We build small robot cells for hospital laboratories and light assembly, and each robot changes its own grippers. We need the robot side of an air-operated tool changer: the half that stays on the wrist. Our tool plates are in the field and cannot change.

1. Supply 1,000 a year at €180 or less each. The maker is a precision turning and grinding shop with an indexing mill. Tooling for the whole product may cost €4,000.
2. Carry 5 kg. When coupled, pull the faces together with 612 N at 4.9 bar, and hold 13.2 N m of bending and 18 N m of twist.
3. Work on dry air at 4 to 7 bar, with one line to lock and one to unlock. Ports must bear 8 bar. A tool must stay on if the air fails.
4. Pass six air lines, each at least 2 mm clear. All eight hoses use M5 x 0.8 side fittings with 7 mm gaskets.
5. Add no more than 22 mm to the wrist. Stay within a 55 mm circle, fittings aside, and 300 g.
6. Fit our wrist adapter: recess 33 H7, 2.5 mm deep; four M3 threads and a 3 mm dowel hole on a 40 mm circle.
7. Fit our 49 mm tool plate:
   - Hardened ring, bore 16.6 H8. Its seat faces away from the robot at 35° to the mating face, 17.5 mm across at 4.31 mm depth. Clear to 12.5 mm.
   - Round pin 4 h5 at radius 16 mm; diamond pin 3 g5 at radius 16.5 mm, 192° round. Both are 3.5 mm long.
   - Six air seats, 6.5 mm across and 1.6 mm deep, on a 31.5 mm circle at 65°, 90° and 115° either side of the round pin.
8. Pick up a tool from 1 mm away and repeat within ±0.02 mm.
9. Withstand daily alcohol wipes, with no paint or plating outside.
10. Take our signal module opposite the round pin: pad 17 mm wide, flat at radius 23 mm, two M3 screws 11 mm apart.
11. Joint air seals must be changeable by hand on the robot.

# The design

## What the loads become inside the plate

Bending of 13.2 N m tries to tip the tool over the rim. At 24.5 mm from the centre that is 13,200 / 24.5 = 539 N. I design the central boss for that and the 612 N clamp together, 1,151 N. The module flat is only 23 mm from the centre, so against tipping over that side the faces need 13,200 / 23 = 574 N to stay shut.

Twist goes to the two pins, which are about 32.5 mm apart: 18,000 / 32.5 = 554 N on each. The tool itself weighs only 49 N.

## Reaching behind a fixed ring

The ring's seat faces away from the robot, so something must pass through a 16.6 mm bore and then spread. I use a hollow boss, 16.5 mm across, with steel balls that a central cam pushes outward. A piston on the same axis drives the cam.

A cylinder lying across the plate would leave the centre free. The force needs a 24 mm bore, though, and the plate may be only 22 mm thick, so the cylinder goes on the centre line.

Three 6 mm balls share the load. Four would lower the contact stress, but each pocket cuts 80° out of the 9.5 mm boss bore. Four pockets leave webs of 0.8 mm there; three leave 3.3 mm.

## Turning 4.9 bar into 612 N

A 24 mm piston gives 452 mm² x 0.49 MPa = 222 N. I allow 24 N for seal drag, which leaves 66 N for each ball. With greased steel at a friction coefficient of 0.08 (4.6°), a 15° cone gives 66 / tan 19.6° = 185 N outward. The 35° seat turns that into 185 / tan 39.6° = 224 N of pull, or about 670 N from three balls. Rubbing in the pockets takes some of this.

A 22 mm bore would give about 550 N, which is too little. So would a 20° cone, at about 520 N. An 8° cone pulls harder, but the 0.75 mm of outward travel on it takes 5.3 mm of stroke instead of 2.8 mm. That brings the plate to the full 22 mm. I began with 15°.

Ahead of the cone, a 45° lead throws the balls out quickly. With the tool 1 mm away, the ring's edge meets each ball at about 55°. At 4 bar the three balls then lift with about 80 N, against 49 N of weight.

## When the air fails

A 15° cone does not hold itself, so the load pushes the cam back. Behind the lead I put a cylindrical land, 7.1 mm across, and a ridge of 7.4 mm. Once the balls reach the land they no longer push the cam. To release, they would have to lift the tool over the 0.15 mm ridge. The balls move in 0.45 mm, so the tool sags 0.45 x tan 35° = 0.3 mm and stays on.

A spring could hold the cam forward instead. To hold the full bending load without help from friction it needs 574 x tan 15° x tan 35° = 108 N. At 4 bar the release stroke has 382 mm² x 0.4 MPa = 153 N, or about 129 N after seal drag. The spring's force could then rise by only 21 N over 6.4 mm. A spring that soft is tall even when closed, and the plate has 2.5 mm of height to spare.

## Hard where the balls run, soft elsewhere

I estimate the contact stress of ball on cone at 4.6 GPa at 4.9 bar and 5.3 GPa at 7 bar. Most ball bearings are rated to 4.2 GPa at rest. The cam is therefore bearing steel 100Cr6, induction hardened to 61 HRC and ground. I expect the tracks to bed in by a few micrometres. The cone has at least 0.2 mm of take-up either way for that and for ring tolerance.

The boss is stainless steel 420, hardened and ground. Making boss and body in one piece would save a press fit. It would also mean turning most of a 49 mm bar away along the nose and hardening a piece full of ports. At €180 the boss is separate, and the body is free-cutting stainless 303.

The boss goes in from the rear with 0.035 mm of interference, so its flange takes the pull. Its thinnest ring lies between two seal grooves, 15.4 mm outside and 12 mm inside: 1,151 N / 74 mm² = 16 MPa.

## Losing the stroke in the wrist recess

The lengths add up as 5 mm of front wall, 1.5 mm of boss flange, 7.5 mm of stroke and 5.5 mm of piston and hub: 19.5 mm. The cover still needs a floor behind the hub. I put that 2 mm in the pilot that enters the adapter's recess, where it adds nothing to the wrist.

A 1.2 mm spigot on the body carries the cylinder into the cover and centres it. The piston is aluminium 6061-T6, hard anodised. The cam's stem guides it, so only its O-ring touches the cylinder.

## Eight hoses round one rim

The M5 ports need spot faces of 7.5 mm. The unlock port, 4.5 mm behind the mating face, opens straight into the front chamber. The lock port is level with the piston's travel, so a 1.5 mm drilling turns rearward through the spigot to the cover's dish. The other six ports each meet a 2.5 mm drilling under an air bushing.

The bushings are nitrile rubber, 6.2 mm across in plain 5.8 mm pockets. A screwed retainer would hold them too, but it adds six pieces and needs a tool. They stand 2.1 mm proud and the tool's seats are 1.6 mm deep, so each lip is pressed 0.5 mm. Hoses and valve stay on the robot. The valve must keep its locked state without power.

## Finding the same place each time

Two hardened stainless 420 bushes take the pins. Their sizes differ and they are not opposite each other, so a tool cannot couple the wrong way round. The smaller bush presses on the body with 554 / (5 x 3.1) = 36 MPa, which 303, yielding at about 200 MPa, bears easily. A 3 mm dowel sets the angle on the adapter, and the grip of the four M3 screws carries the twist: 18,000 / 20 = 900 N, or 225 N each. At a friction coefficient of 0.15 that takes 1,500 N of tension in each screw. Air at 8 bar on the cover's 33 mm seal circle takes off up to 684 / 4 = 171 N, so I ask for 1,700 N, which M3 of class 8.8 bears, its proof load being about 2,900 N.

## Bar stock and one mould

At 1,000 a year, and with €4,000 for tooling, every metal piece made here is cut from bar. The body is turned, then indexed for the flat and ports. The ball pockets are bored before hardening, and each ends in a plain cone that keeps its ball. Only the air bushings need a mould. Balls, O-rings, screws and dowels are bought.

## Building and servicing it

The locating bushes are pressed in first, then the boss with its seals. The balls go in through the bore. Piston and cam are screwed together and follow from the rear, then dowels, O-ring, cover and two M2 screws. The air bushings are pushed in last by hand, and they are meant to be changed the same way on the robot. For greasing, the four M3 screws come out from the mating face.

## Check against the brief

- **Price and tooling:** not costed. Bar stock, the soft body with a separate hard boss, and the single mould serve them, but quotes for the pieces and the mould are needed before release.
- **Clamp, 612 N:** missed, and to be tested. I reckon 670 N before pocket friction, and the bushings take about 65 N of it, which leaves 605 N on the faces. At a coefficient of 0.1 the 670 N falls to about 608 N, so the grease must be kept up, and the faces keep 543 N, 69 N short. The shallower cone asked for under bending must cover this too.
- **Bending, 13.2 N m:** missed with a hanging tool, by 574 - (605 - 49) = 18 N, and still to be tested. The bushings take an estimated 65 N, leaving about 605 N against 574 N, a thin margin that the 49 N of a hanging tool would use up. At a friction coefficient of 0.1 only about 543 N is left, which with that tool is 574 - (543 - 49) = 80 N short, and the faces would start to open opposite the module. Before release the locking cone must be made shallower than the 15° drawn here, by enough to make up those 80 N and the pocket friction, and the stroke, the nose's clearance, the unlocked cone's distance from the stem seal and the contact stress, which rises, worked out again.
- **Twist, 18 N m:** met, at 36 MPa of about 200 MPa under the smaller bush, with the wrist screws tightened to at least 1,700 N each.
- **5 kg and air failure:** the land and ridge hold the tool with 0.3 mm of sag; to be tested on a moving arm.
- **4 to 7 bar:** to be tested for wear, because the cam's contact stress is above bearing practice. If the tracks wear past the cone's take-up, the design needs larger balls or grooved tracks.
- **8 bar:** to be tested for leaks. The cover seals fully only when the mounting screws clamp it.
- **Six lines, 2 mm:** 2.4 mm while free, to be tested with the lips pressed. All eight ports are M5.
- **Size:** met, 19.5 mm added against 22 mm, and 49 mm across against 55 mm.
- **Mass:** estimated at 260 g against 300 g, to be weighed.
- **Adapter, tool plate and module:** met, but for one question. The 2 mm pilot enters the 2.5 mm recess, the 16.5 mm boss enters the 16.6 mm ring, and the pad is 17 mm wide at 23 mm, with its screws 11 mm apart. The cam's nose reaches 12.1 mm into the 12.5 mm clearance. The M3 x 25 mounting screws reach 25 - 15.5 = 9.5 mm into the adapter. The buyer must be asked whether its threads are that deep; if not, the screws must be shorter.
- **Pick-up from 1 mm:** reckoned to hold, to be tested.
- **Repeatability:** pin play gives about ±0.015 mm, to be tested.
- **Alcohol wipes:** met for the body, cover and boss, which are bare stainless steel that alcohol does not attack. The small bush is blackened, not plated. The cam and balls are not stainless and depend on their grease, which wiping removes, so a greasing interval has to be set, and the rubber bushings are to be tested in alcohol.
- **Seals changed by hand:** to be tested. Nothing needs undoing, but the fingers have only 2.1 mm to grip. If that is too little, the bushings' 0.4 mm of oversize must come down.

design.py (build123d, millimetres) builds the pieces and their assembly, and ends with product, the parts list, where each made piece names the folder of its shop programs. Its other words: bodies: what moves as one, the first standing still; joins: how the copies of a body hold; joints: a tree, each at 0 in the pose drawn; holds_by: the pair that keeps a setting, or hand, or load; stops: copies that meet at the end of a range; followers: pushed along until they touch; order: each copy with the way it comes from, and how far; show: about six seconds of the product at work; stands: false if it is held, hung or bolted down; mounted: what a wall, door or bench holds; pushed: stays until it is moved on; part_of: the larger machine; yearly: how many are made in a year; spec: the ratings, loads, sizes and flows of such a product; drives: what moves each axis; tools: tool points with their payload; tolerances: datums, sizes and fits that matter, by piece.

FILE: design.py
"""Robot side of a 5 kg pneumatic tool changer.

Air at port A pushes the piston forward, and its cam wedges three balls out of the boss, under the ring of a tool plate.
Air at port B withdraws the cam. Six rubber bushings pass air on to the tool.

The large pieces are built about z, the centre line: z = 0 is the mating face and +z points to the tool.
Angles run from the large locating bush, on +x; the module pad lies on -x.
"""
import math

from build123d import *


# Shop standards
EDGE = 0.2  # edge break
LEAD = 0.3  # lead-in of seats and spigots
SEAL_LEAD, SEAL_LEAD_ANGLE = 0.6, 25  # lead-in that an O-ring passes
DRILL_POINT = 140
PITCH = {2: 0.4, 3: 0.5, 5: 0.8}  # ISO 261 coarse threads
REAM_STOCK, REAM_SHORT = 0.2, 0.5  # a reamer takes this much, and stops this short of the floor
BOSS_PRESS, BUSH_PRESS = 0.035, 0.02  # interference of pressed seats, on the shaft
STEM_PLAY = 0.04  # off the stem; pressing the boss in takes up to half of it back
PILOT_PLAY = 0.02  # least play of the two centring spigots, off the shaft

# Body
BODY_D, BODY_L = 49, 17
RIM_L = 14  # length of the full diameter
NECK_D = 46
PAD_R, PAD_W, REBATE_R = 23, 17, 20.5  # pad for a signal module, between two rebates
MODULE_M, MODULE_SPAN, MODULE_Z = 3, 11, -7  # the module's two screws
MODULE_THREAD_L, MODULE_DRILL_L = 4.5, 6.5
BOLT_CIRCLE, BOLT_COUNT, BOLT_ANGLE = 40, 4, 45  # four ISO 4762 M3 x 25 to the wrist adapter
BOLT_CBORE_D = 6.5
BOLT_HOLE_D, BOLT_CBORE_L = 3.4, 4  # ISO 273 medium clearance
CYLINDER_D = 24
FRONT_WALL = 5
SEAT_D = 17  # seat of the boss
DISH_D = 31  # the cover's dish, which the body's spigot centres
SPIGOT_D, SPIGOT_L = DISH_D - PILOT_PLAY, 1.2  # carries the cylinder on into the cover
SPIGOT_Z = -BODY_L - SPIGOT_L  # its end

# Air ports: M5 x 0.8 for miniature fittings, whose 7 mm gasket seals on the spot face
PORT_M, PORT_THREAD_L, PORT_MOUTH_D = 5, 6.5, 5.4
SPOT_D, SPOT_L = 7.5, 0.5
PORT_Z, UNLOCK_Z = -9, -4.5
LINE_STEP = 25
LINE_ANGLES = [side + k * LINE_STEP for side in (90, 270) for k in (-1, 0, 1)]
LOCK_ANGLE, UNLOCK_ANGLE = LINE_STEP, -LINE_STEP
LINE_DRILL_L, LOCK_DRILL_L, UNLOCK_DRILL_L = 9, 10, 8  # tap drill, below the spot face
LINE_D = 2.5  # drilling under each bushing
FEED_D, FEED_R = 1.5, 13.75  # drillings to the cylinder
SPOT_R = BODY_D / 2 - SPOT_L
UNLOCK_FEED_L = SPOT_R - CYLINDER_D / 2 + FEED_D  # it ends as a half-round channel in the cylinder's floor
PORTS = [  # angle, height, depth of the tap drill, and whether that has a point
    (LOCK_ANGLE, PORT_Z, LOCK_DRILL_L, True),
    (UNLOCK_ANGLE, UNLOCK_Z, UNLOCK_DRILL_L, False),
    *[(angle, PORT_Z, LINE_DRILL_L, True) for angle in LINE_ANGLES],
]

# Air bushings: each grips its plain pocket by its oversize, and the air inside presses it on harder
LINE_CIRCLE = 31.5
POCKET_D, POCKET_L = 5.8, 4.5
BUSHING_D, BUSHING_BORE = 6.2, 2.4
RELIEF_D = 3.6  # the bore is wider under the collar, as room for the rubber that pocket and tool displace
COLLAR_D, COLLAR_H = 5.8, 1.1
LIP_ROOT_D, LIP_D, LIP_H = 4.7, 3.5, 2.1

# Locating bushes, for the tool plate's two pins
BUSH_D, BUSH_BORE, BUSH_R, BUSH_ANGLE = 7.5, 4, 16, 0
SMALL_BUSH_D, SMALL_BUSH_R, SMALL_BUSH_ANGLE = 5, 16.5, 192
BUSH_L, SMALL_BUSH_BORE = 4, 3
PIN_PLAY = 0.02  # the bores are ground this much over; pressing takes half of it back
BUSH_SINK = 0.1  # both lie this far under the mating face
BUSH_NOSE_L, BUSH_NOSE_STEP = 0.6, 0.3  # a slimmer nose leads each into its seat and stands on the floor
BUSH_SEAT_L = BUSH_L + BUSH_SINK
BUSH_SEATS = [(BUSH_R, BUSH_ANGLE, BUSH_D), (SMALL_BUSH_R, SMALL_BUSH_ANGLE, SMALL_BUSH_D)]

# Metric O-rings, bore and cord, and their grooves by cord: depth and width
PISTON_RING, STEM_RING, BOSS_RING, COVER_RING, SCREW_RING = (21, 1.5), (9.5, 1.5), (15, 1), (32, 1), (3.5, 1)
GROOVE = {1: (0.8, 1.3), 1.5: (1.25, 2)}
COVER_GROOVE_D, COVER_GROOVE_W, COVER_GROOVE_L = sum(COVER_RING), 1.5, 0.75  # in the body's rear face, round the spigot

# Boss
BOSS_D, BOSS_L, BOSS_BORE, BOSS_LEAD = 16.5, 11.5, 9.5, 1.25
FLANGE_D, FLANGE_L = 19.5, 1.5
STEM_RING_Z = -4.5
BALL_D, BALL_Z, BALL_COUNT, BALL_ANGLE = 6, 6.7, 3, 75
BALL_ANGLES = [BALL_ANGLE + k * 360 / BALL_COUNT for k in range(BALL_COUNT)]
BALL_MOUTH_D = 5.85  # each pocket narrows to a lip that keeps its ball
BALL_WAY_D = BALL_D + 0.1
BALL_CONE_R, BALL_MOUTH_R = 7.8, 8.15  # where the lip's cone starts and ends
FLANGE_Z = -FRONT_WALL - FLANGE_L

# Piston
STROKE = 7.5
ADVANCE = 1.1  # how far the piston stands ahead of its rear stop
PISTON_D, PISTON_L = CYLINDER_D - 0.2, 4  # the stem guides it, and only its O-ring touches the cylinder
HUB_D, HUB_L = 11, 1.5
STEM_PILOT_D, STEM_PILOT_L = BOSS_BORE + 0.02, 1  # with room for the anodising
SCREW_RING_D, SCREW_RING_L = 5.6, GROOVE[SCREW_RING[1]][0]  # seat of the O-ring that shuts the screw's hole
CAM_SCREW_M, CAM_SCREW_L, CAM_HEAD_D, CAM_HEAD_L, CAM_KEY = 3, 8, 5.5, 2, 2  # DIN 7984 M3 x 8
HEAD_ROOM_D, HEAD_ROOM_L = 6, 2.2
PISTON_Z = FLANGE_Z - STROKE + ADVANCE  # its front face

# Cam, from its rear end: stem, locking cone, holding land, safety ridge, lead cone, nose.
# If the air fails, the tool's load backs the cam off only until the balls lie on the land, behind the ridge.
STEM_D = BOSS_BORE - STEM_PLAY
LAND_D = 7.1
CREST_D, CREST_Z, RIDGE_R = 7.4, 18.3, 1  # top of the ridge, and its radius
LEAD_ANGLE, LOCK_CONE_ANGLE = 45, 15
HOLD_L, NOSE_L = 1.7, 1.3  # from the crest back to the locking cone, and on to the nose
TRACK_BAND = 0.01  # plus or minus, on the diameters of cone, land and ridge, which one dressed wheel grinds with the stem
CAM_THREAD_L, CAM_DRILL_L = 6.5, 8.5
CAM_HEX, CAM_HEX_L = 2.55, 2  # a 2.5 key holds the cam while its screw is tightened
CAM_HEX_DRILL_D, CAM_HEX_DRILL_L = 2.6, 3
CAM_L = CREST_Z + NOSE_L
CAM_Z = PISTON_Z - STEM_PILOT_L

# Cover
COVER_L = 2.5
SEAM_D, SEAM_L = 44.8, 0.4
DISH_L = SPIGOT_L + 0.4  # lock air passes over the spigot's end, and in behind the piston
WELL_D = HUB_D + 2  # takes the piston's hub
PILOT_D, PILOT_L = 33, 2  # centres the plate in a 33 H7 recess of the wrist adapter
COVER_SCREW_M, COVER_SCREW_L, COVER_HEAD_D, COVER_KEY = 2, 6, 4.48, 1.3  # ISO 10642 M2 x 6
COVER_HOLE_D, COVER_SINK_D = 2.4, 4.7
COVER_THREAD_L, COVER_DRILL_L = 4.5, 6
COVER_SCREW_ANGLES = [UNLOCK_ANGLE, UNLOCK_ANGLE + 180]
DOWEL_D, DOWEL_DEPTH, DOWEL_LEAD = 3, 6, 0.5  # ISO 8734
DOWEL_SEAT_D = DOWEL_D - 0.02  # undersize reamer for a drive fit
DOWEL_DRILL_D, DOWEL_DRILL_L = DOWEL_D - REAM_STOCK, 7.5
DOWEL_PASS_D = 3.2  # in the cover
COVER_DOWEL_L, COVER_DOWEL_ANGLE = 8, 0  # clocks the cover
WRIST_DOWEL_L, WRIST_DOWEL_ANGLE = 12, 180  # passes the cover and clocks the adapter
DOWEL_ANGLES = [COVER_DOWEL_ANGLE, WRIST_DOWEL_ANGLE]
COVER_Z = -BODY_L - COVER_L  # its rear face
WELL_Z = FLANGE_Z - STROKE - PISTON_L - HUB_L  # the piston's rear stop

# The tool plate that mates with this side has
# - a hardened ring of 16.6 H8 bore with a 0.5 lead-in, whose seat slopes at 35 degrees and is 17.5 across at 4.31 +-0.03 from the face;
#   the balls clamp it at 7 from the centre line and take up 0.2 either way; the bore is clear to a depth of 12.5
# - a round pin of 4 h5 and a diamond pin of 3 g5 with 0.4 lands, both 3.5 long and spaced within 0.01
# - six seats, 6.5 across and 1.6 deep, that take the air bushings and press their lips by 0.5

# Ratings
RATED_BAR, TOP_BAR, PORT_BAR = 4.9, 7, 8
PISTON_AREA = math.pi / 4 * CYLINDER_D**2
CLAMP_N, BENDING_NM, TWIST_NM, PAYLOAD_KG = 612, 13.2, 18, 5
BALL_N = 180  # outward on each greased ball at RATED_BAR; the tool's ring makes more than CLAMP_N of the three
TWIST_N = round(1000 * TWIST_NM / (BUSH_R + SMALL_BUSH_R))  # on each locating bush

UP = (Align.CENTER, Align.CENTER, Align.MIN)
DOWN = (Align.CENTER, Align.CENTER, Align.MAX)


def tan(angle):
    return math.tan(math.radians(angle))


def on_circle(r, angle, z=0):
    return (r * math.cos(math.radians(angle)), r * math.sin(math.radians(angle)), z)


def radial(r, angle, z):
    """A plane at radius r that looks outward."""
    return Plane(on_circle(r, angle, z), x_dir=(0, 0, 1), z_dir=on_circle(1, angle))


def rear(r, angle, z):
    """A plane at radius r that looks to the wrist."""
    return Plane(on_circle(r, angle, z), x_dir=(1, 0, 0), z_dir=(0, 0, -1))


def tap_drill(m):
    return m - PITCH[m]


def point_length(d):
    return d / 2 / tan(DRILL_POINT / 2)


def rims(part, *places):
    """The circular edges about z at each (diameter, height)."""
    circles = part.edges().filter_by(GeomType.CIRCLE)
    return [e for e in circles for d, z in places if abs(2 * e.radius - d) < 1e-4 and (e.arc_center - Vector(0, 0, z)).length < 1e-4]


def turned(points):
    """Half the section of a round piece, from (radius, height) corners."""
    with BuildSketch(Plane.XZ) as section:
        with BuildLine():
            Polyline(*points, close=True)
        make_face()
    return section.sketch


def hole(places, *steps, mouth=None, point=True):
    """Sinks a stepped hole at each place. steps: (diameter, depth), widest first; mouth: diameter of its 90 degree countersink."""
    corners, top = [(0, 0)], 0
    if mouth:
        corners.append((mouth / 2, 0))
        top = (mouth - steps[0][0]) / 2
    for d, depth in steps:
        corners += [(d / 2, -top), (d / 2, -depth)]
        top = depth
    corners.append((0, -top - point * point_length(steps[-1][0])))
    with BuildPart(mode=Mode.PRIVATE) as cutter:
        revolve(turned(corners), Axis.Z)
    with Locations(*places):
        add(cutter.part, mode=Mode.SUBTRACT)


def groove(ring, d, z, inside=False):
    """The groove of an O-ring about height z, for a sealing face of diameter d."""
    depth, width = GROOVE[ring[1]]
    floor, mouth = (d / 2 + depth, 1) if inside else (d / 2 - depth, d / 2 + EDGE)
    revolve(turned([(floor, z - width / 2), (mouth, z - width / 2), (mouth, z + width / 2), (floor, z + width / 2)]), Axis.Z, mode=Mode.SUBTRACT)


def make_body():
    ramp = SEAL_LEAD * tan(SEAL_LEAD_ANGLE)
    with BuildPart() as body:
        Cylinder(BODY_D / 2, RIM_L, align=DOWN)
        Cylinder(NECK_D / 2, BODY_L, align=DOWN)
        Cylinder(SPIGOT_D / 2, -SPIGOT_Z, align=DOWN)
        chamfer(rims(body, (BODY_D, 0), (BODY_D, -RIM_L), (NECK_D, -BODY_L)), EDGE)
        chamfer(rims(body, (SPIGOT_D, SPIGOT_Z)), LEAD)

        # Boss seat and cylinder, each with a lead-in from the rear
        revolve(turned([
            (0, 0), (SEAT_D / 2, 0), (SEAT_D / 2, LEAD - FRONT_WALL), (SEAT_D / 2 + LEAD, -FRONT_WALL),
            (CYLINDER_D / 2, -FRONT_WALL), (CYLINDER_D / 2, SPIGOT_Z + SEAL_LEAD), (CYLINDER_D / 2 + ramp, SPIGOT_Z), (0, SPIGOT_Z),
        ]), Axis.Z, mode=Mode.SUBTRACT)

        # Module pad
        with BuildSketch():
            with Locations((-PAD_R, 0)):
                Rectangle(BODY_D, BODY_D, align=(Align.MAX, Align.CENTER))
            with Locations((-REBATE_R, PAD_W / 2)):
                Rectangle(BODY_D, BODY_D, align=(Align.MAX, Align.MIN))
            with Locations((-REBATE_R, -PAD_W / 2)):
                Rectangle(BODY_D, BODY_D, align=(Align.MAX, Align.MAX))
        extrude(amount=-BODY_L, mode=Mode.SUBTRACT)
        pad = radial(PAD_R, 180, MODULE_Z)
        hole([pad * Pos(0, side * MODULE_SPAN / 2) for side in (1, -1)], (MODULE_M, MODULE_THREAD_L), (tap_drill(MODULE_M), MODULE_DRILL_L), mouth=MODULE_M + 2 * EDGE)

        # Mating face: mounting holes, bushing pockets, bush seats
        bolts = PolarLocations(BOLT_CIRCLE / 2, BOLT_COUNT, BOLT_ANGLE).locations
        hole(bolts, (BOLT_CBORE_D, BOLT_CBORE_L), (BOLT_HOLE_D, BODY_L), mouth=BOLT_CBORE_D + 2 * EDGE, point=False)
        lines = [Pos(on_circle(LINE_CIRCLE / 2, angle)) for angle in LINE_ANGLES]
        hole(lines, (POCKET_D, POCKET_L), (LINE_D, -PORT_Z), mouth=POCKET_D + 2 * EDGE)
        for r, angle, d in BUSH_SEATS:
            hole([on_circle(r, angle)], (d, BUSH_SEAT_L - REAM_SHORT), (d - REAM_STOCK, BUSH_SEAT_L), mouth=d + 2 * BUSH_SINK, point=False)

        # Eight ports in spot faces
        for angle, z, depth, point in PORTS:
            with Locations(radial(SPOT_R, angle, z)):
                Cylinder(SPOT_D / 2, 2 * SPOT_L, align=UP, mode=Mode.SUBTRACT)
            hole([radial(SPOT_R, angle, z)], (PORT_M, PORT_THREAD_L), (tap_drill(PORT_M), depth), mouth=PORT_MOUTH_D, point=point)

        # Unlock air goes straight into the cylinder; lock air turns back into the cover's dish
        hole([radial(SPOT_R, UNLOCK_ANGLE, -FRONT_WALL)], (FEED_D, UNLOCK_FEED_L))
        hole([rear(FEED_R, LOCK_ANGLE, SPIGOT_Z)], (FEED_D, PORT_Z - SPIGOT_Z))

        # Rear face: groove of the cover's O-ring, cover screws and dowels
        with BuildSketch(Plane.XY.offset(-BODY_L)):
            Circle((COVER_GROOVE_D + COVER_GROOVE_W) / 2)
            Circle((COVER_GROOVE_D - COVER_GROOVE_W) / 2, mode=Mode.SUBTRACT)
        extrude(amount=COVER_GROOVE_L, mode=Mode.SUBTRACT)
        screws = [rear(BOLT_CIRCLE / 2, angle, -BODY_L) for angle in COVER_SCREW_ANGLES]
        hole(screws, (COVER_SCREW_M, COVER_THREAD_L), (tap_drill(COVER_SCREW_M), COVER_DRILL_L), mouth=COVER_SCREW_M + 2 * EDGE)
        dowels = [rear(BOLT_CIRCLE / 2, angle, -BODY_L) for angle in DOWEL_ANGLES]
        hole(dowels, (DOWEL_SEAT_D, DOWEL_DEPTH), (DOWEL_DRILL_D, DOWEL_DRILL_L), mouth=DOWEL_D + 2 * LEAD)
    return body.part


BOSS_RING_Z = GROOVE[BOSS_RING[1]][1] / 2 - FRONT_WALL  # its groove is also the grinding relief under the flange
BALL_WAY = [(BALL_WAY_D / 2, BOSS_BORE / 4), (BALL_WAY_D / 2, BALL_CONE_R), (BALL_MOUTH_D / 2, BALL_MOUTH_R), (BALL_MOUTH_D / 2, SEAT_D / 2)]


def make_boss():
    with BuildPart() as boss:
        Cylinder(BOSS_D / 2, BOSS_L, align=UP)
        Cone((SEAT_D + BOSS_PRESS) / 2, BOSS_D / 2, LEAD, align=UP)  # the blend at its root leads it into its seat
        Cylinder((SEAT_D + BOSS_PRESS) / 2, FRONT_WALL, align=DOWN)
        with Locations((0, 0, FLANGE_Z)):
            Cylinder(FLANGE_D / 2, FLANGE_L, align=UP)
        Hole(BOSS_BORE / 2)
        chamfer(rims(boss, (BOSS_D, BOSS_L)), BOSS_LEAD)
        chamfer(rims(boss, (BOSS_BORE, BOSS_L), (FLANGE_D, FLANGE_Z)), EDGE)
        chamfer(rims(boss, (BOSS_BORE, FLANGE_Z)), LEAD)
        groove(BOSS_RING, SEAT_D, BOSS_RING_Z)
        groove(STEM_RING, STEM_D, STEM_RING_Z, inside=True)

        # Ball pockets: each lip is a bored cone in place of a spherical undercut
        with BuildPart(mode=Mode.PRIVATE) as pocket:
            revolve(turned([(0, BALL_WAY[0][1]), *BALL_WAY, (0, BALL_WAY[-1][1])]), Axis.Z)
        with Locations(*[radial(0, angle, BALL_Z) for angle in BALL_ANGLES]):
            add(pocket.part, mode=Mode.SUBTRACT)
    return boss.part


def on_ridge(angle):
    """(radius, height) of the place where the ridge slopes at that angle; it falls toward the nose at positive ones."""
    out, along, _ = on_circle(RIDGE_R, angle)
    return (CREST_D / 2 - RIDGE_R + out, CREST_Z + along)


def cam_track():
    """The cam's working outline, (radius, height): the ends of the locking cone, three places on the ridge, and the nose."""
    cone_foot = (LAND_D / 2, CREST_Z - HOLD_L)
    cone_top = (STEM_D / 2, cone_foot[1] - (STEM_D - LAND_D) / 2 / tan(LOCK_CONE_ANGLE))
    ridge_foot = on_ridge(-math.degrees(math.acos(1 - (CREST_D - LAND_D) / 2 / RIDGE_R)))
    ridge_end = on_ridge(LEAD_ANGLE)
    nose = (ridge_end[0] - (CAM_L - ridge_end[1]) * tan(LEAD_ANGLE), CAM_L)
    return [cone_top, cone_foot, ridge_foot, on_ridge(0), ridge_end, nose]


def cam_section():
    cone_top, cone_foot, ridge_foot, crest, ridge_end, nose = cam_track()
    with BuildSketch(Plane.XZ) as section:
        with BuildLine():
            Polyline(ridge_end, nose, (0, CAM_L), (0, 0), (STEM_D / 2 - LEAD, 0), (STEM_D / 2, LEAD), cone_top, cone_foot, ridge_foot)
            ThreePointArc(ridge_foot, crest, ridge_end)
        make_face()
    return section.sketch


def make_cam():
    with BuildPart() as cam:
        revolve(cam_section(), Axis.Z)
        hole([rear(0, 0, 0)], (CAM_SCREW_M, CAM_THREAD_L), (tap_drill(CAM_SCREW_M), CAM_DRILL_L), mouth=CAM_SCREW_M + 2 * EDGE)
        hole([(0, 0, CAM_L)], (CAM_HEX_DRILL_D, CAM_HEX_DRILL_L))
        with BuildSketch(Plane.XY.offset(CAM_L)):
            RegularPolygon(CAM_HEX / 2, 6, major_radius=False)
        extrude(amount=-CAM_HEX_L, mode=Mode.SUBTRACT)
    return cam.part


def make_piston():
    """z = 0 is its front face."""
    back = -PISTON_L - HUB_L
    with BuildPart() as piston:
        Cylinder(PISTON_D / 2, PISTON_L, align=DOWN)
        Cylinder(HUB_D / 2, PISTON_L + HUB_L, align=DOWN)
        chamfer(rims(piston, (PISTON_D, 0), (PISTON_D, -PISTON_L), (HUB_D, back)), LEAD)
        groove(PISTON_RING, CYLINDER_D, -PISTON_L / 2)
        hole([(0, 0, 0)], (STEM_PILOT_D, STEM_PILOT_L), (SCREW_RING_D, STEM_PILOT_L + SCREW_RING_L), (BOLT_HOLE_D, -back), mouth=STEM_PILOT_D + 2 * LEAD, point=False)
        hole([rear(0, 0, back)], (HEAD_ROOM_D, HEAD_ROOM_L), point=False)
    return piston.part


def make_cover():
    with BuildPart() as cover:
        with Locations((0, 0, COVER_Z)):
            Cylinder(NECK_D / 2, COVER_L - SEAM_L, align=UP)
            Cylinder(SEAM_D / 2, COVER_L, align=UP)
            Cylinder((PILOT_D - PILOT_PLAY) / 2, PILOT_L, align=DOWN)
        chamfer(rims(cover, (NECK_D, COVER_Z)), EDGE)
        chamfer(rims(cover, (PILOT_D - PILOT_PLAY, COVER_Z - PILOT_L)), LEAD)
        hole([(0, 0, -BODY_L)], (DISH_D, DISH_L), (WELL_D, -BODY_L - WELL_Z), mouth=DISH_D + 2 * EDGE, point=False)

        with Locations(rear(0, 0, COVER_Z)):
            with PolarLocations(BOLT_CIRCLE / 2, BOLT_COUNT, BOLT_ANGLE):
                Hole(BOLT_HOLE_D / 2)
        with Locations(*[rear(BOLT_CIRCLE / 2, angle, COVER_Z) for angle in COVER_SCREW_ANGLES]):
            CounterSinkHole(COVER_HOLE_D / 2, COVER_SINK_D / 2, counter_sink_angle=90)
        with Locations(*[rear(BOLT_CIRCLE / 2, angle, COVER_Z) for angle in DOWEL_ANGLES]):
            Hole(DOWEL_PASS_D / 2)
    return cover.part


def bush(d, bore):
    """z = 0 is its outer face."""
    with BuildPart() as sleeve:
        Cylinder((d + BUSH_PRESS) / 2, BUSH_L - BUSH_NOSE_L - LEAD, align=DOWN)
        with Locations((0, 0, BUSH_NOSE_L - BUSH_L)):
            Cone((d - BUSH_NOSE_STEP) / 2, (d + BUSH_PRESS) / 2, LEAD, align=UP)
            Cylinder((d - BUSH_NOSE_STEP) / 2, BUSH_NOSE_L, align=DOWN)
        Hole((bore + PIN_PLAY) / 2)
        chamfer(rims(sleeve, (bore + PIN_PLAY, 0)), LEAD)
    return sleeve.part


def make_locating_bush():
    return bush(BUSH_D, BUSH_BORE)


def make_small_locating_bush():
    return bush(SMALL_BUSH_D, SMALL_BUSH_BORE)


def air_way():
    """The bore of an air bushing."""
    with BuildPart(mode=Mode.PRIVATE) as way:
        revolve(turned([
            (0, -POCKET_L), (RELIEF_D / 2, -POCKET_L), (RELIEF_D / 2, 0), (BUSHING_BORE / 2, COLLAR_H), (BUSHING_BORE / 2, LIP_H), (0, LIP_H),
        ]), Axis.Z)
    return way.part


def make_air_bushing():
    """z = 0 is level with the mating face."""
    with BuildPart() as bushing:
        Cylinder(BUSHING_D / 2, POCKET_L, align=DOWN)
        Cone(BUSHING_D / 2, COLLAR_D / 2, COLLAR_H, align=UP)
        with Locations((0, 0, COLLAR_H)):
            Cone(LIP_ROOT_D / 2, LIP_D / 2, LIP_H - COLLAR_H, align=UP)
        add(air_way(), mode=Mode.SUBTRACT)
        chamfer(rims(bushing, (BUSHING_D, -POCKET_L)), LEAD)
        fillet(rims(bushing, (COLLAR_D, COLLAR_H), (LIP_D, LIP_H)), LEAD)
    return bushing.part


def make_ball():
    with BuildPart() as ball:
        Sphere(BALL_D / 2)
    return ball.part


def o_ring(bore, cord):
    with BuildPart() as ring:
        Torus((bore + cord) / 2, cord / 2)
    return ring.part


def make_piston_o_ring():
    return o_ring(*PISTON_RING)


def make_stem_o_ring():
    return o_ring(*STEM_RING)


def make_boss_o_ring():
    return o_ring(*BOSS_RING)


def make_cover_o_ring():
    return o_ring(*COVER_RING)


def make_screw_o_ring():
    return o_ring(*SCREW_RING)


def make_cam_screw():
    with BuildPart() as screw:
        Cylinder(CAM_HEAD_D / 2, CAM_HEAD_L, align=UP)
        Cylinder(CAM_SCREW_M / 2, CAM_SCREW_L, align=DOWN)
        chamfer(rims(screw, (CAM_HEAD_D, CAM_HEAD_L), (CAM_SCREW_M, -CAM_SCREW_L)), LEAD)
        with BuildSketch(Plane.XY.offset(CAM_HEAD_L)):
            RegularPolygon(CAM_KEY / 2, 6, major_radius=False)
        extrude(amount=-0.75 * CAM_KEY, mode=Mode.SUBTRACT)
    return screw.part


def make_cover_screw():
    with BuildPart() as screw:
        Cone(COVER_SCREW_M / 2, COVER_HEAD_D / 2, (COVER_HEAD_D - COVER_SCREW_M) / 2, align=DOWN)
        Cylinder(COVER_SCREW_M / 2, COVER_SCREW_L, align=DOWN)
        chamfer(rims(screw, (COVER_SCREW_M, -COVER_SCREW_L)), EDGE)
        with BuildSketch():
            RegularPolygon(COVER_KEY / 2, 6, major_radius=False)
        extrude(amount=-0.65 * COVER_KEY, mode=Mode.SUBTRACT)
    return screw.part


def dowel(length):
    """The end that goes in first lies on z = 0."""
    with BuildPart() as pin:
        Cone(DOWEL_D / 2 - DOWEL_LEAD * tan(15), DOWEL_D / 2, DOWEL_LEAD, align=UP)
        with Locations((0, 0, DOWEL_LEAD)):
            Cylinder(DOWEL_D / 2, length - DOWEL_LEAD, align=UP)
        fillet(rims(pin, (DOWEL_D, length)), LEAD)
    return pin.part


def make_cover_dowel():
    return dowel(COVER_DOWEL_L)


def make_wrist_dowel():
    return dowel(WRIST_DOWEL_L)


def ball_radius(travel):
    """How far a ball's centre lies from the centre line when it touches the cam, with the piston moved on by travel."""
    section, height = cam_section(), BALL_Z - CAM_Z - travel
    near, far = BALL_D / 2, BOSS_D / 2
    while far - near > 1e-4:
        middle = (near + far) / 2
        near, far = (middle, far) if section.distance_to((middle, 0, height)) < BALL_D / 2 else (near, middle)
    return round(far, 3)


PLATE = Location(Plane((0, 0, PAD_R), x_dir=(0, 0, 1), z_dir=(1, 0, 0)))
FRONT, BACK = [1, 0, 0], [-1, 0, 0]


def on_axis(z):
    return PLATE * Pos(0, 0, z)


def spot(r, angle, z):
    return [round(v, 3) for v in (PLATE * Pos(on_circle(r, angle, z))).position]


def outward(angle, length=1):
    x, y, _ = on_circle(length, angle)
    return [0, round(-y, 5), round(x, 5)]


BALL_R = ball_radius(0)
BALL_OUT = round(BALL_MOUTH_R - math.sqrt(BALL_D**2 - BALL_MOUTH_D**2) / 2 - BALL_R, 2)  # to the lip
BALL_IN = round(ball_radius(-ADVANCE) - BALL_R, 2)  # to the withdrawn cam
UNLOCKED, LOCKED = -ADVANCE, STROKE - ADVANCE

if __name__ == "__main__":
    ball, bushing, cover_screw = make_ball(), make_air_bushing(), make_cover_screw()
    screw_z = COVER_Z + (COVER_SINK_D - COVER_HEAD_D) / 2
    assembly = Compound(children=[
        PLATE * make_body(),  # Body-1
        PLATE * make_boss(),  # Boss-1
        PLATE * make_cover(),  # Cover-1
        on_axis(PISTON_Z) * make_piston(),  # Piston-1
        on_axis(CAM_Z) * make_cam(),  # Cam-1
        PLATE * rear(0, 0, PISTON_Z - PISTON_L - HUB_L + HEAD_ROOM_L).location * make_cam_screw(),  # Cam screw-1
        *[PLATE * Pos(on_circle(BALL_R, angle, BALL_Z)) * ball for angle in BALL_ANGLES],  # Locking ball
        *[PLATE * Pos(on_circle(LINE_CIRCLE / 2, angle)) * bushing for angle in LINE_ANGLES],  # Air bushing
        PLATE * Pos(on_circle(BUSH_R, BUSH_ANGLE, -BUSH_SINK)) * make_locating_bush(),  # Locating bush-1
        PLATE * Pos(on_circle(SMALL_BUSH_R, SMALL_BUSH_ANGLE, -BUSH_SINK)) * make_small_locating_bush(),  # Small locating bush-1
        on_axis(PISTON_Z - PISTON_L / 2) * make_piston_o_ring(),  # Piston O-ring-1
        on_axis(STEM_RING_Z) * make_stem_o_ring(),  # Stem O-ring-1
        on_axis(BOSS_RING_Z) * make_boss_o_ring(),  # Boss O-ring-1
        on_axis(COVER_GROOVE_L / 2 - BODY_L) * make_cover_o_ring(),  # Cover O-ring-1
        on_axis(CAM_Z - SCREW_RING_L / 2) * make_screw_o_ring(),  # Screw O-ring-1
        *[PLATE * rear(BOLT_CIRCLE / 2, angle, screw_z).location * cover_screw for angle in COVER_SCREW_ANGLES],  # Cover screw
        PLATE * rear(BOLT_CIRCLE / 2, COVER_DOWEL_ANGLE, DOWEL_DEPTH - BODY_L).location * make_cover_dowel(),  # Cover dowel-1
        PLATE * rear(BOLT_CIRCLE / 2, WRIST_DOWEL_ANGLE, DOWEL_DEPTH - BODY_L).location * make_wrist_dowel(),  # Wrist dowel-1
    ])

BALLS = [(f"ball {k}", f"Locking ball-{k}", angle) for k, angle in enumerate(BALL_ANGLES, 1)]
RELEASE = {"lock": UNLOCKED, **{name: BALL_IN for name, _, _ in BALLS}}
BUSHINGS = [f"Air bushing-{k}" for k in range(1, len(LINE_ANGLES) + 1)]
GENERAL = "ISO 2768-fH"  # the lengths of five pieces add up to the room that the unlocked balls have
DOWEL_STEEL = {"material": "hardened steel, 60 HRC", "finish": "ground steel"}

product = {
    "name": "Pneumatic robot tool changer, robot side, 5 kg",
    "yearly": 1000,
    "pieces": {
        "Body": {"folder": "body", "material": "stainless steel 303", "finish": "stainless steel"},
        "Boss": {"folder": "boss", "material": "stainless steel 420", "finish": "stainless steel"},
        "Cover": {"folder": "cover", "material": "stainless steel 303", "finish": "stainless steel"},
        "Piston": {"folder": "piston", "material": "aluminium 6061-T6", "finish": "anodised aluminium"},
        "Cam": {"folder": "cam", "material": "bearing steel 100Cr6", "finish": "ground steel",  # 61 HRC under the balls; it runs in molybdenum grease
                "threads": [{"male": False, "d": CAM_SCREW_M, "pitch": PITCH[CAM_SCREW_M], "from": [0, 0, 0], "to": [0, 0, CAM_THREAD_L]}]},
        "Locating bush": {"folder": "locating_bush", "material": "stainless steel 420", "finish": "ground steel"},
        "Small locating bush": {"folder": "small_locating_bush", "material": "stainless steel 420", "finish": "blackened steel"},
        "Air bushing": {"folder": "air_bushing", "material": "rubber NBR", "finish": "#b4b5b6 rubber"},
        "Locking ball": {"bought": f"BALL {BALL_D}", "material": "bearing steel 100Cr6, 62 HRC", "finish": "chrome"},
        "Piston O-ring": {"bought": "ORING {}x{}".format(*PISTON_RING), "material": "rubber NBR"},
        "Stem O-ring": {"bought": "ORING {}x{}".format(*STEM_RING), "material": "rubber NBR"},
        "Boss O-ring": {"bought": "ORING {}x{}".format(*BOSS_RING), "material": "rubber NBR"},
        "Cover O-ring": {"bought": "ORING {}x{}".format(*COVER_RING), "material": "rubber NBR"},
        "Screw O-ring": {"bought": "ORING {}x{}".format(*SCREW_RING), "material": "rubber NBR"},
        "Cam screw": {"bought": f"low-head socket cap screw DIN 7984 M{CAM_SCREW_M} x {CAM_SCREW_L}, 10.9, with thread lock",
                      "material": "alloy steel", "finish": "blackened steel", "grams": 0.7,
                      "threads": [{"male": True, "d": CAM_SCREW_M, "pitch": PITCH[CAM_SCREW_M], "from": [0, 0, 0], "to": [0, 0, -CAM_SCREW_L]}]},
        "Cover screw": {"bought": f"ISO10642 M{COVER_SCREW_M}x{COVER_SCREW_L}", "finish": "blackened steel"},  # set with thread lock; the adapter covers their heads
        "Cover dowel": {"bought": f"hardened dowel pin {DOWEL_D} m6 x {COVER_DOWEL_L}, steel, ISO 8734", **DOWEL_STEEL, "grams": 0.44},
        "Wrist dowel": {"bought": f"hardened dowel pin {DOWEL_D} m6 x {WRIST_DOWEL_L}, steel, ISO 8734", **DOWEL_STEEL, "grams": 0.66},
    },
    "bodies": {
        "plate": ["Body-1"],
        "piston": ["Piston-1", "Cam-1", "Cam screw-1", "Piston O-ring-1", "Screw O-ring-1"],
        **{name: [copy] for name, copy, _ in BALLS},
    },
    # The boss is pressed in with retaining compound; its fit alone bears a knock of 2 kN, and its flange takes the pull.
    # The locating bushes are pressed in likewise; the rubber bushings are pushed in by hand
    "joins": [[copy, "Body-1", "press"] for copy in ("Boss-1", "Locating bush-1", "Small locating bush-1", "Cover dowel-1", "Wrist dowel-1", *BUSHINGS)],
    "joints": [
        {"name": "lock", "type": "slide", "on": "plate", "moves": "piston", "at": spot(0, 0, PISTON_Z), "axis": FRONT, "range": [UNLOCKED, LOCKED]},
        *[{"name": name, "type": "slide", "on": "plate", "moves": name, "at": spot(BALL_R, angle, BALL_Z), "axis": outward(angle),
           "range": [BALL_IN, BALL_OUT], "holds_by": "load"} for name, _, angle in BALLS],
    ],
    "stops": [
        {"joint": "lock", "at": UNLOCKED, "between": ["Piston-1", "Cover-1"]},
        {"joint": "lock", "at": LOCKED, "between": ["Piston-1", "Boss-1"]},
    ],
    # The cam pushes the greased balls out, and they stay there until the ring of the departing tool plate pushes them back.
    "followers": [{"joint": name, "between": [copy, "Cam-1"], "pushed": True} for name, copy, _ in BALLS],
    # Supply: dry air at 4 to 7 bar from a five-port valve on the robot; port A locks, port B unlocks. Nothing is electric.
    # The ratings are those of locking; the stem takes 16 % off the return
    "drives": [{"joint": "lock", "by": ["Body-1", "Piston-1"], "rated": round(PISTON_AREA * RATED_BAR / 10), "peak": round(PISTON_AREA * TOP_BAR / 10), "speed": 25}],
    "tools": [{"on": "Boss-1", "at": spot(0, 0, BALL_Z), "payload_kg": PAYLOAD_KG}],
    # O-rings are stretched over their pieces, or folded into the boss, not slid on
    "order": [
        {"put": ["Body-1"]},
        {"put": ["Locating bush-1", "Small locating bush-1"], "from": FRONT, "travel": 10},
        {"group": "boss", "steps": [
            {"put": ["Boss-1"]},
            {"put": ["Stem O-ring-1"], "from": BACK, "travel": 10},
            {"put": ["Boss O-ring-1"], "from": FRONT, "travel": 20},
        ]},
        {"put": ["@boss"], "from": BACK, "travel": 35},
        *[{"put": [copy], "path": [outward(angle, -BALL_R), [15, 0, 0]]} for _, copy, angle in BALLS],
        {"group": "piston", "steps": [
            {"put": ["Piston-1"]},
            {"put": ["Piston O-ring-1", "Screw O-ring-1"], "from": FRONT, "travel": 10},
            {"put": ["Cam-1"], "from": FRONT, "travel": 10},
            {"put": ["Cam screw-1"], "from": BACK, "travel": 15},
        ]},
        {"put": ["@piston"], "from": BACK, "travel": 35},
        {"put": ["Cover dowel-1", "Wrist dowel-1"], "from": BACK, "travel": 12},
        {"put": ["Cover O-ring-1"], "from": BACK, "travel": 12},
        {"put": ["Cover-1"], "from": BACK, "travel": 15},
        {"put": ["Cover screw-1", "Cover screw-2"], "from": BACK, "travel": 12},
        *[{"put": [copy], "from": FRONT, "travel": 10} for copy in BUSHINGS],
    ],
    "show": [
        {"move": RELEASE, "seconds": 0.6},
        {"move": {"lock": LOCKED}, "seconds": 1.5},
        {"move": {"lock": 0}, "seconds": 1},
        {"move": RELEASE, "seconds": 0.5},
        {"move": {"lock": LOCKED}, "seconds": 1},
        {"move": {"lock": 0}, "seconds": 0.7},
        {"move": RELEASE, "seconds": 0.4},
        {"move": {"lock": 0}, "seconds": 0.3},
    ],
    "tolerances": {
        "Body": {"general": GENERAL, "datums": [on_circle(PAD_R, 0), on_circle(SEAT_D / 2, 0, -FRONT_WALL / 2), on_circle(BUSH_R + BUSH_D / 2, BUSH_ANGLE, -BUSH_L / 2)], "features": [
            {"at": on_circle(BOLT_CIRCLE / 2, LOCK_ANGLE, -BODY_L), "place": 0.02, "ra": 0.8},
            {"at": on_circle(FLANGE_D / 2, 0, -FRONT_WALL), "place": 0.02},  # sets the height of the balls
            {"at": on_circle(COVER_GROOVE_D / 2, 0, COVER_GROOVE_L - BODY_L), "place": 0.05, "ra": 0.8},
            {"at": on_circle(SEAT_D / 2, 0, -FRONT_WALL / 2), "size": "H6"},
            {"at": on_circle(CYLINDER_D / 2, 0, PORT_Z), "size": "H8", "position": 0.02, "ra": 0.4},
            {"at": on_circle(SPIGOT_D / 2, 0, SPIGOT_Z + SPIGOT_L / 2), "size": "h7", "position": 0.03},
            *[{"at": on_circle(r + d / 2, angle, -BUSH_L / 2), "size": "H6", "position": 0.02} for r, angle, d in BUSH_SEATS],
            *[{"at": on_circle((BOLT_CIRCLE + DOWEL_SEAT_D) / 2, angle, DOWEL_DEPTH / 2 - BODY_L), "size": "H7", "position": 0.05} for angle in DOWEL_ANGLES],
        ]},
        "Boss": {"general": GENERAL, "datums": [on_circle((FLANGE_D + SEAT_D) / 4, 0, -FRONT_WALL), on_circle((SEAT_D + BOSS_PRESS) / 2, 0, -FRONT_WALL / 3)], "features": [
            {"at": on_circle(BOSS_BORE / 2, 0, 0), "size": "H7", "position": 0.01, "ra": 0.4},
            {"at": on_circle(BOSS_D / 2, 0, BALL_Z / 2), "size": "h6", "position": 0.01, "ra": 0.4},
            {"at": on_circle((SEAT_D + BOSS_PRESS) / 2, 0, -FRONT_WALL / 3), "size": "js5"},
            {"at": on_circle(SEAT_D / 2 - GROOVE[BOSS_RING[1]][0], 0, BOSS_RING_Z), "size": "h8"},
            {"at": on_circle(STEM_D / 2 + GROOVE[STEM_RING[1]][0], 0, STEM_RING_Z), "size": "H8"},
            *[{"at": on_circle(BALL_R, angle, BALL_Z + BALL_WAY_D / 2), "size": "H9", "position": 0.04, "ra": 0.8} for angle in BALL_ANGLES],
            *[{"at": on_circle((BALL_MOUTH_R + BOSS_D / 2) / 2, angle, BALL_Z + BALL_MOUTH_D / 2), "size": "H9"} for angle in BALL_ANGLES],
        ]},
        # The piston's sizes hold before anodising, which adds 0.025 to an outside diameter and takes as much off a bore.
        "Piston": {"general": GENERAL, "datums": [on_circle((STEM_D + SCREW_RING_D) / 4, 0, -STEM_PILOT_L), on_circle(STEM_PILOT_D / 2, 0, -STEM_PILOT_L / 2)], "features": [
            {"at": on_circle(STEM_PILOT_D / 2, 0, -STEM_PILOT_L / 2), "size": "H7"},
            {"at": on_circle(PISTON_D / 2, 0, -2 * LEAD), "size": "h8", "position": 0.02},
            {"at": on_circle(CYLINDER_D / 2 - GROOVE[PISTON_RING[1]][0], 0, -PISTON_L / 2), "size": "h8", "position": 0.02},
        ]},
        "Cover": {"general": GENERAL, "datums": [on_circle(BOLT_CIRCLE / 2, LOCK_ANGLE, -BODY_L), on_circle(DISH_D / 2, 0, -BODY_L - DISH_L / 2)], "features": [
            {"at": on_circle(BOLT_CIRCLE / 2, LOCK_ANGLE, COVER_Z), "place": 0.02},
            {"at": on_circle(DISH_D / 2, 0, -BODY_L - DISH_L / 2), "size": "H7"},
            {"at": on_circle((PILOT_D - PILOT_PLAY) / 2, 0, COVER_Z - PILOT_L / 2), "size": "h7", "position": 0.03},
        ]},
        "Cam": {"general": GENERAL, "datums": [on_circle(LAND_D / 2, 0, 0), on_circle(STEM_D / 2, 0, CAM_THREAD_L)], "features": [
            {"at": on_circle(STEM_D / 2, 0, CAM_THREAD_L), "size": "h6", "ra": 0.2},
            {"at": on_circle(LAND_D / 2, 0, CREST_Z - HOLD_L * 2 / 3), "size": [-TRACK_BAND, TRACK_BAND], "position": 0.01, "ra": 0.2},  # and the locking cone with it
            {"at": on_circle(CREST_D / 2, 0, CREST_Z), "size": [-TRACK_BAND, TRACK_BAND], "position": 0.01, "ra": 0.2},
            {"at": on_circle(CAM_HEX, 0, CAM_L), "place": 0.05},
        ]},
        **{name: {"general": GENERAL, "datums": [on_circle((d + bore) / 4, 0, -BUSH_L), on_circle((d + BUSH_PRESS) / 2, 0, -BUSH_L / 2)], "features": [
            {"at": on_circle((d + BUSH_PRESS) / 2, 0, -BUSH_L / 2), "size": "js5"},
            {"at": on_circle((bore + PIN_PLAY) / 2, 0, -BUSH_L / 2), "size": "H5", "position": 0.008, "ra": 0.4},
        ]} for name, d, bore in (("Locating bush", BUSH_D, BUSH_BORE), ("Small locating bush", SMALL_BUSH_D, SMALL_BUSH_BORE))},
    },
    "stands": False,
    "mounted": ["Body-1", "Cover-1"],
    "part_of": "robot arm",
    "spec": {
        "grams": 260,
        "work": [{"drive": "lock", "by": "fluid", "out": "ball 1", "travel": 1.7, "newtons": BALL_N, "rated": round(PISTON_AREA * RATED_BAR / 10)}],
        "mates": [["Body-1", "M5"], ["Cover-1", f"PCD {BOLT_CIRCLE}"]],
        "loads": [
            {"on": "Boss-1", "newtons": round(CLAMP_N + 1000 * BENDING_NM / (BODY_D / 2)), "way": FRONT, "at": spot(0, 0, BALL_Z)},
            {"on": "Locating bush-1", "newtons": TWIST_N, "way": outward(BUSH_ANGLE + 90)},
            {"on": "Small locating bush-1", "newtons": TWIST_N, "way": outward(SMALL_BUSH_ANGLE + 90)},
            {"in": "Body-1", "bar": PORT_BAR},
        ],
        # The first two ways end in the cylinder's two chambers, and the air leaves by the port it came in at
        "flows": [
            {"of": "air", "bar": TOP_BAR, "in": spot(SPOT_R - 1, LOCK_ANGLE, PORT_Z), "out": spot(HUB_D - 2, LOCK_ANGLE, SPIGOT_Z + 0.5), "bore": 1.2},
            {"of": "air", "bar": TOP_BAR, "in": spot(SPOT_R - 1, UNLOCK_ANGLE, UNLOCK_Z), "out": spot(HUB_D - 2, UNLOCK_ANGLE, FLANGE_Z - 2), "bore": 1.2},
            *[{"of": "air", "bar": TOP_BAR, "in": spot(SPOT_R - 1, angle, PORT_Z), "out": spot(LINE_CIRCLE / 2, angle, COLLAR_H), "bore": 2} for angle in LINE_ANGLES],
        ],
    },
}
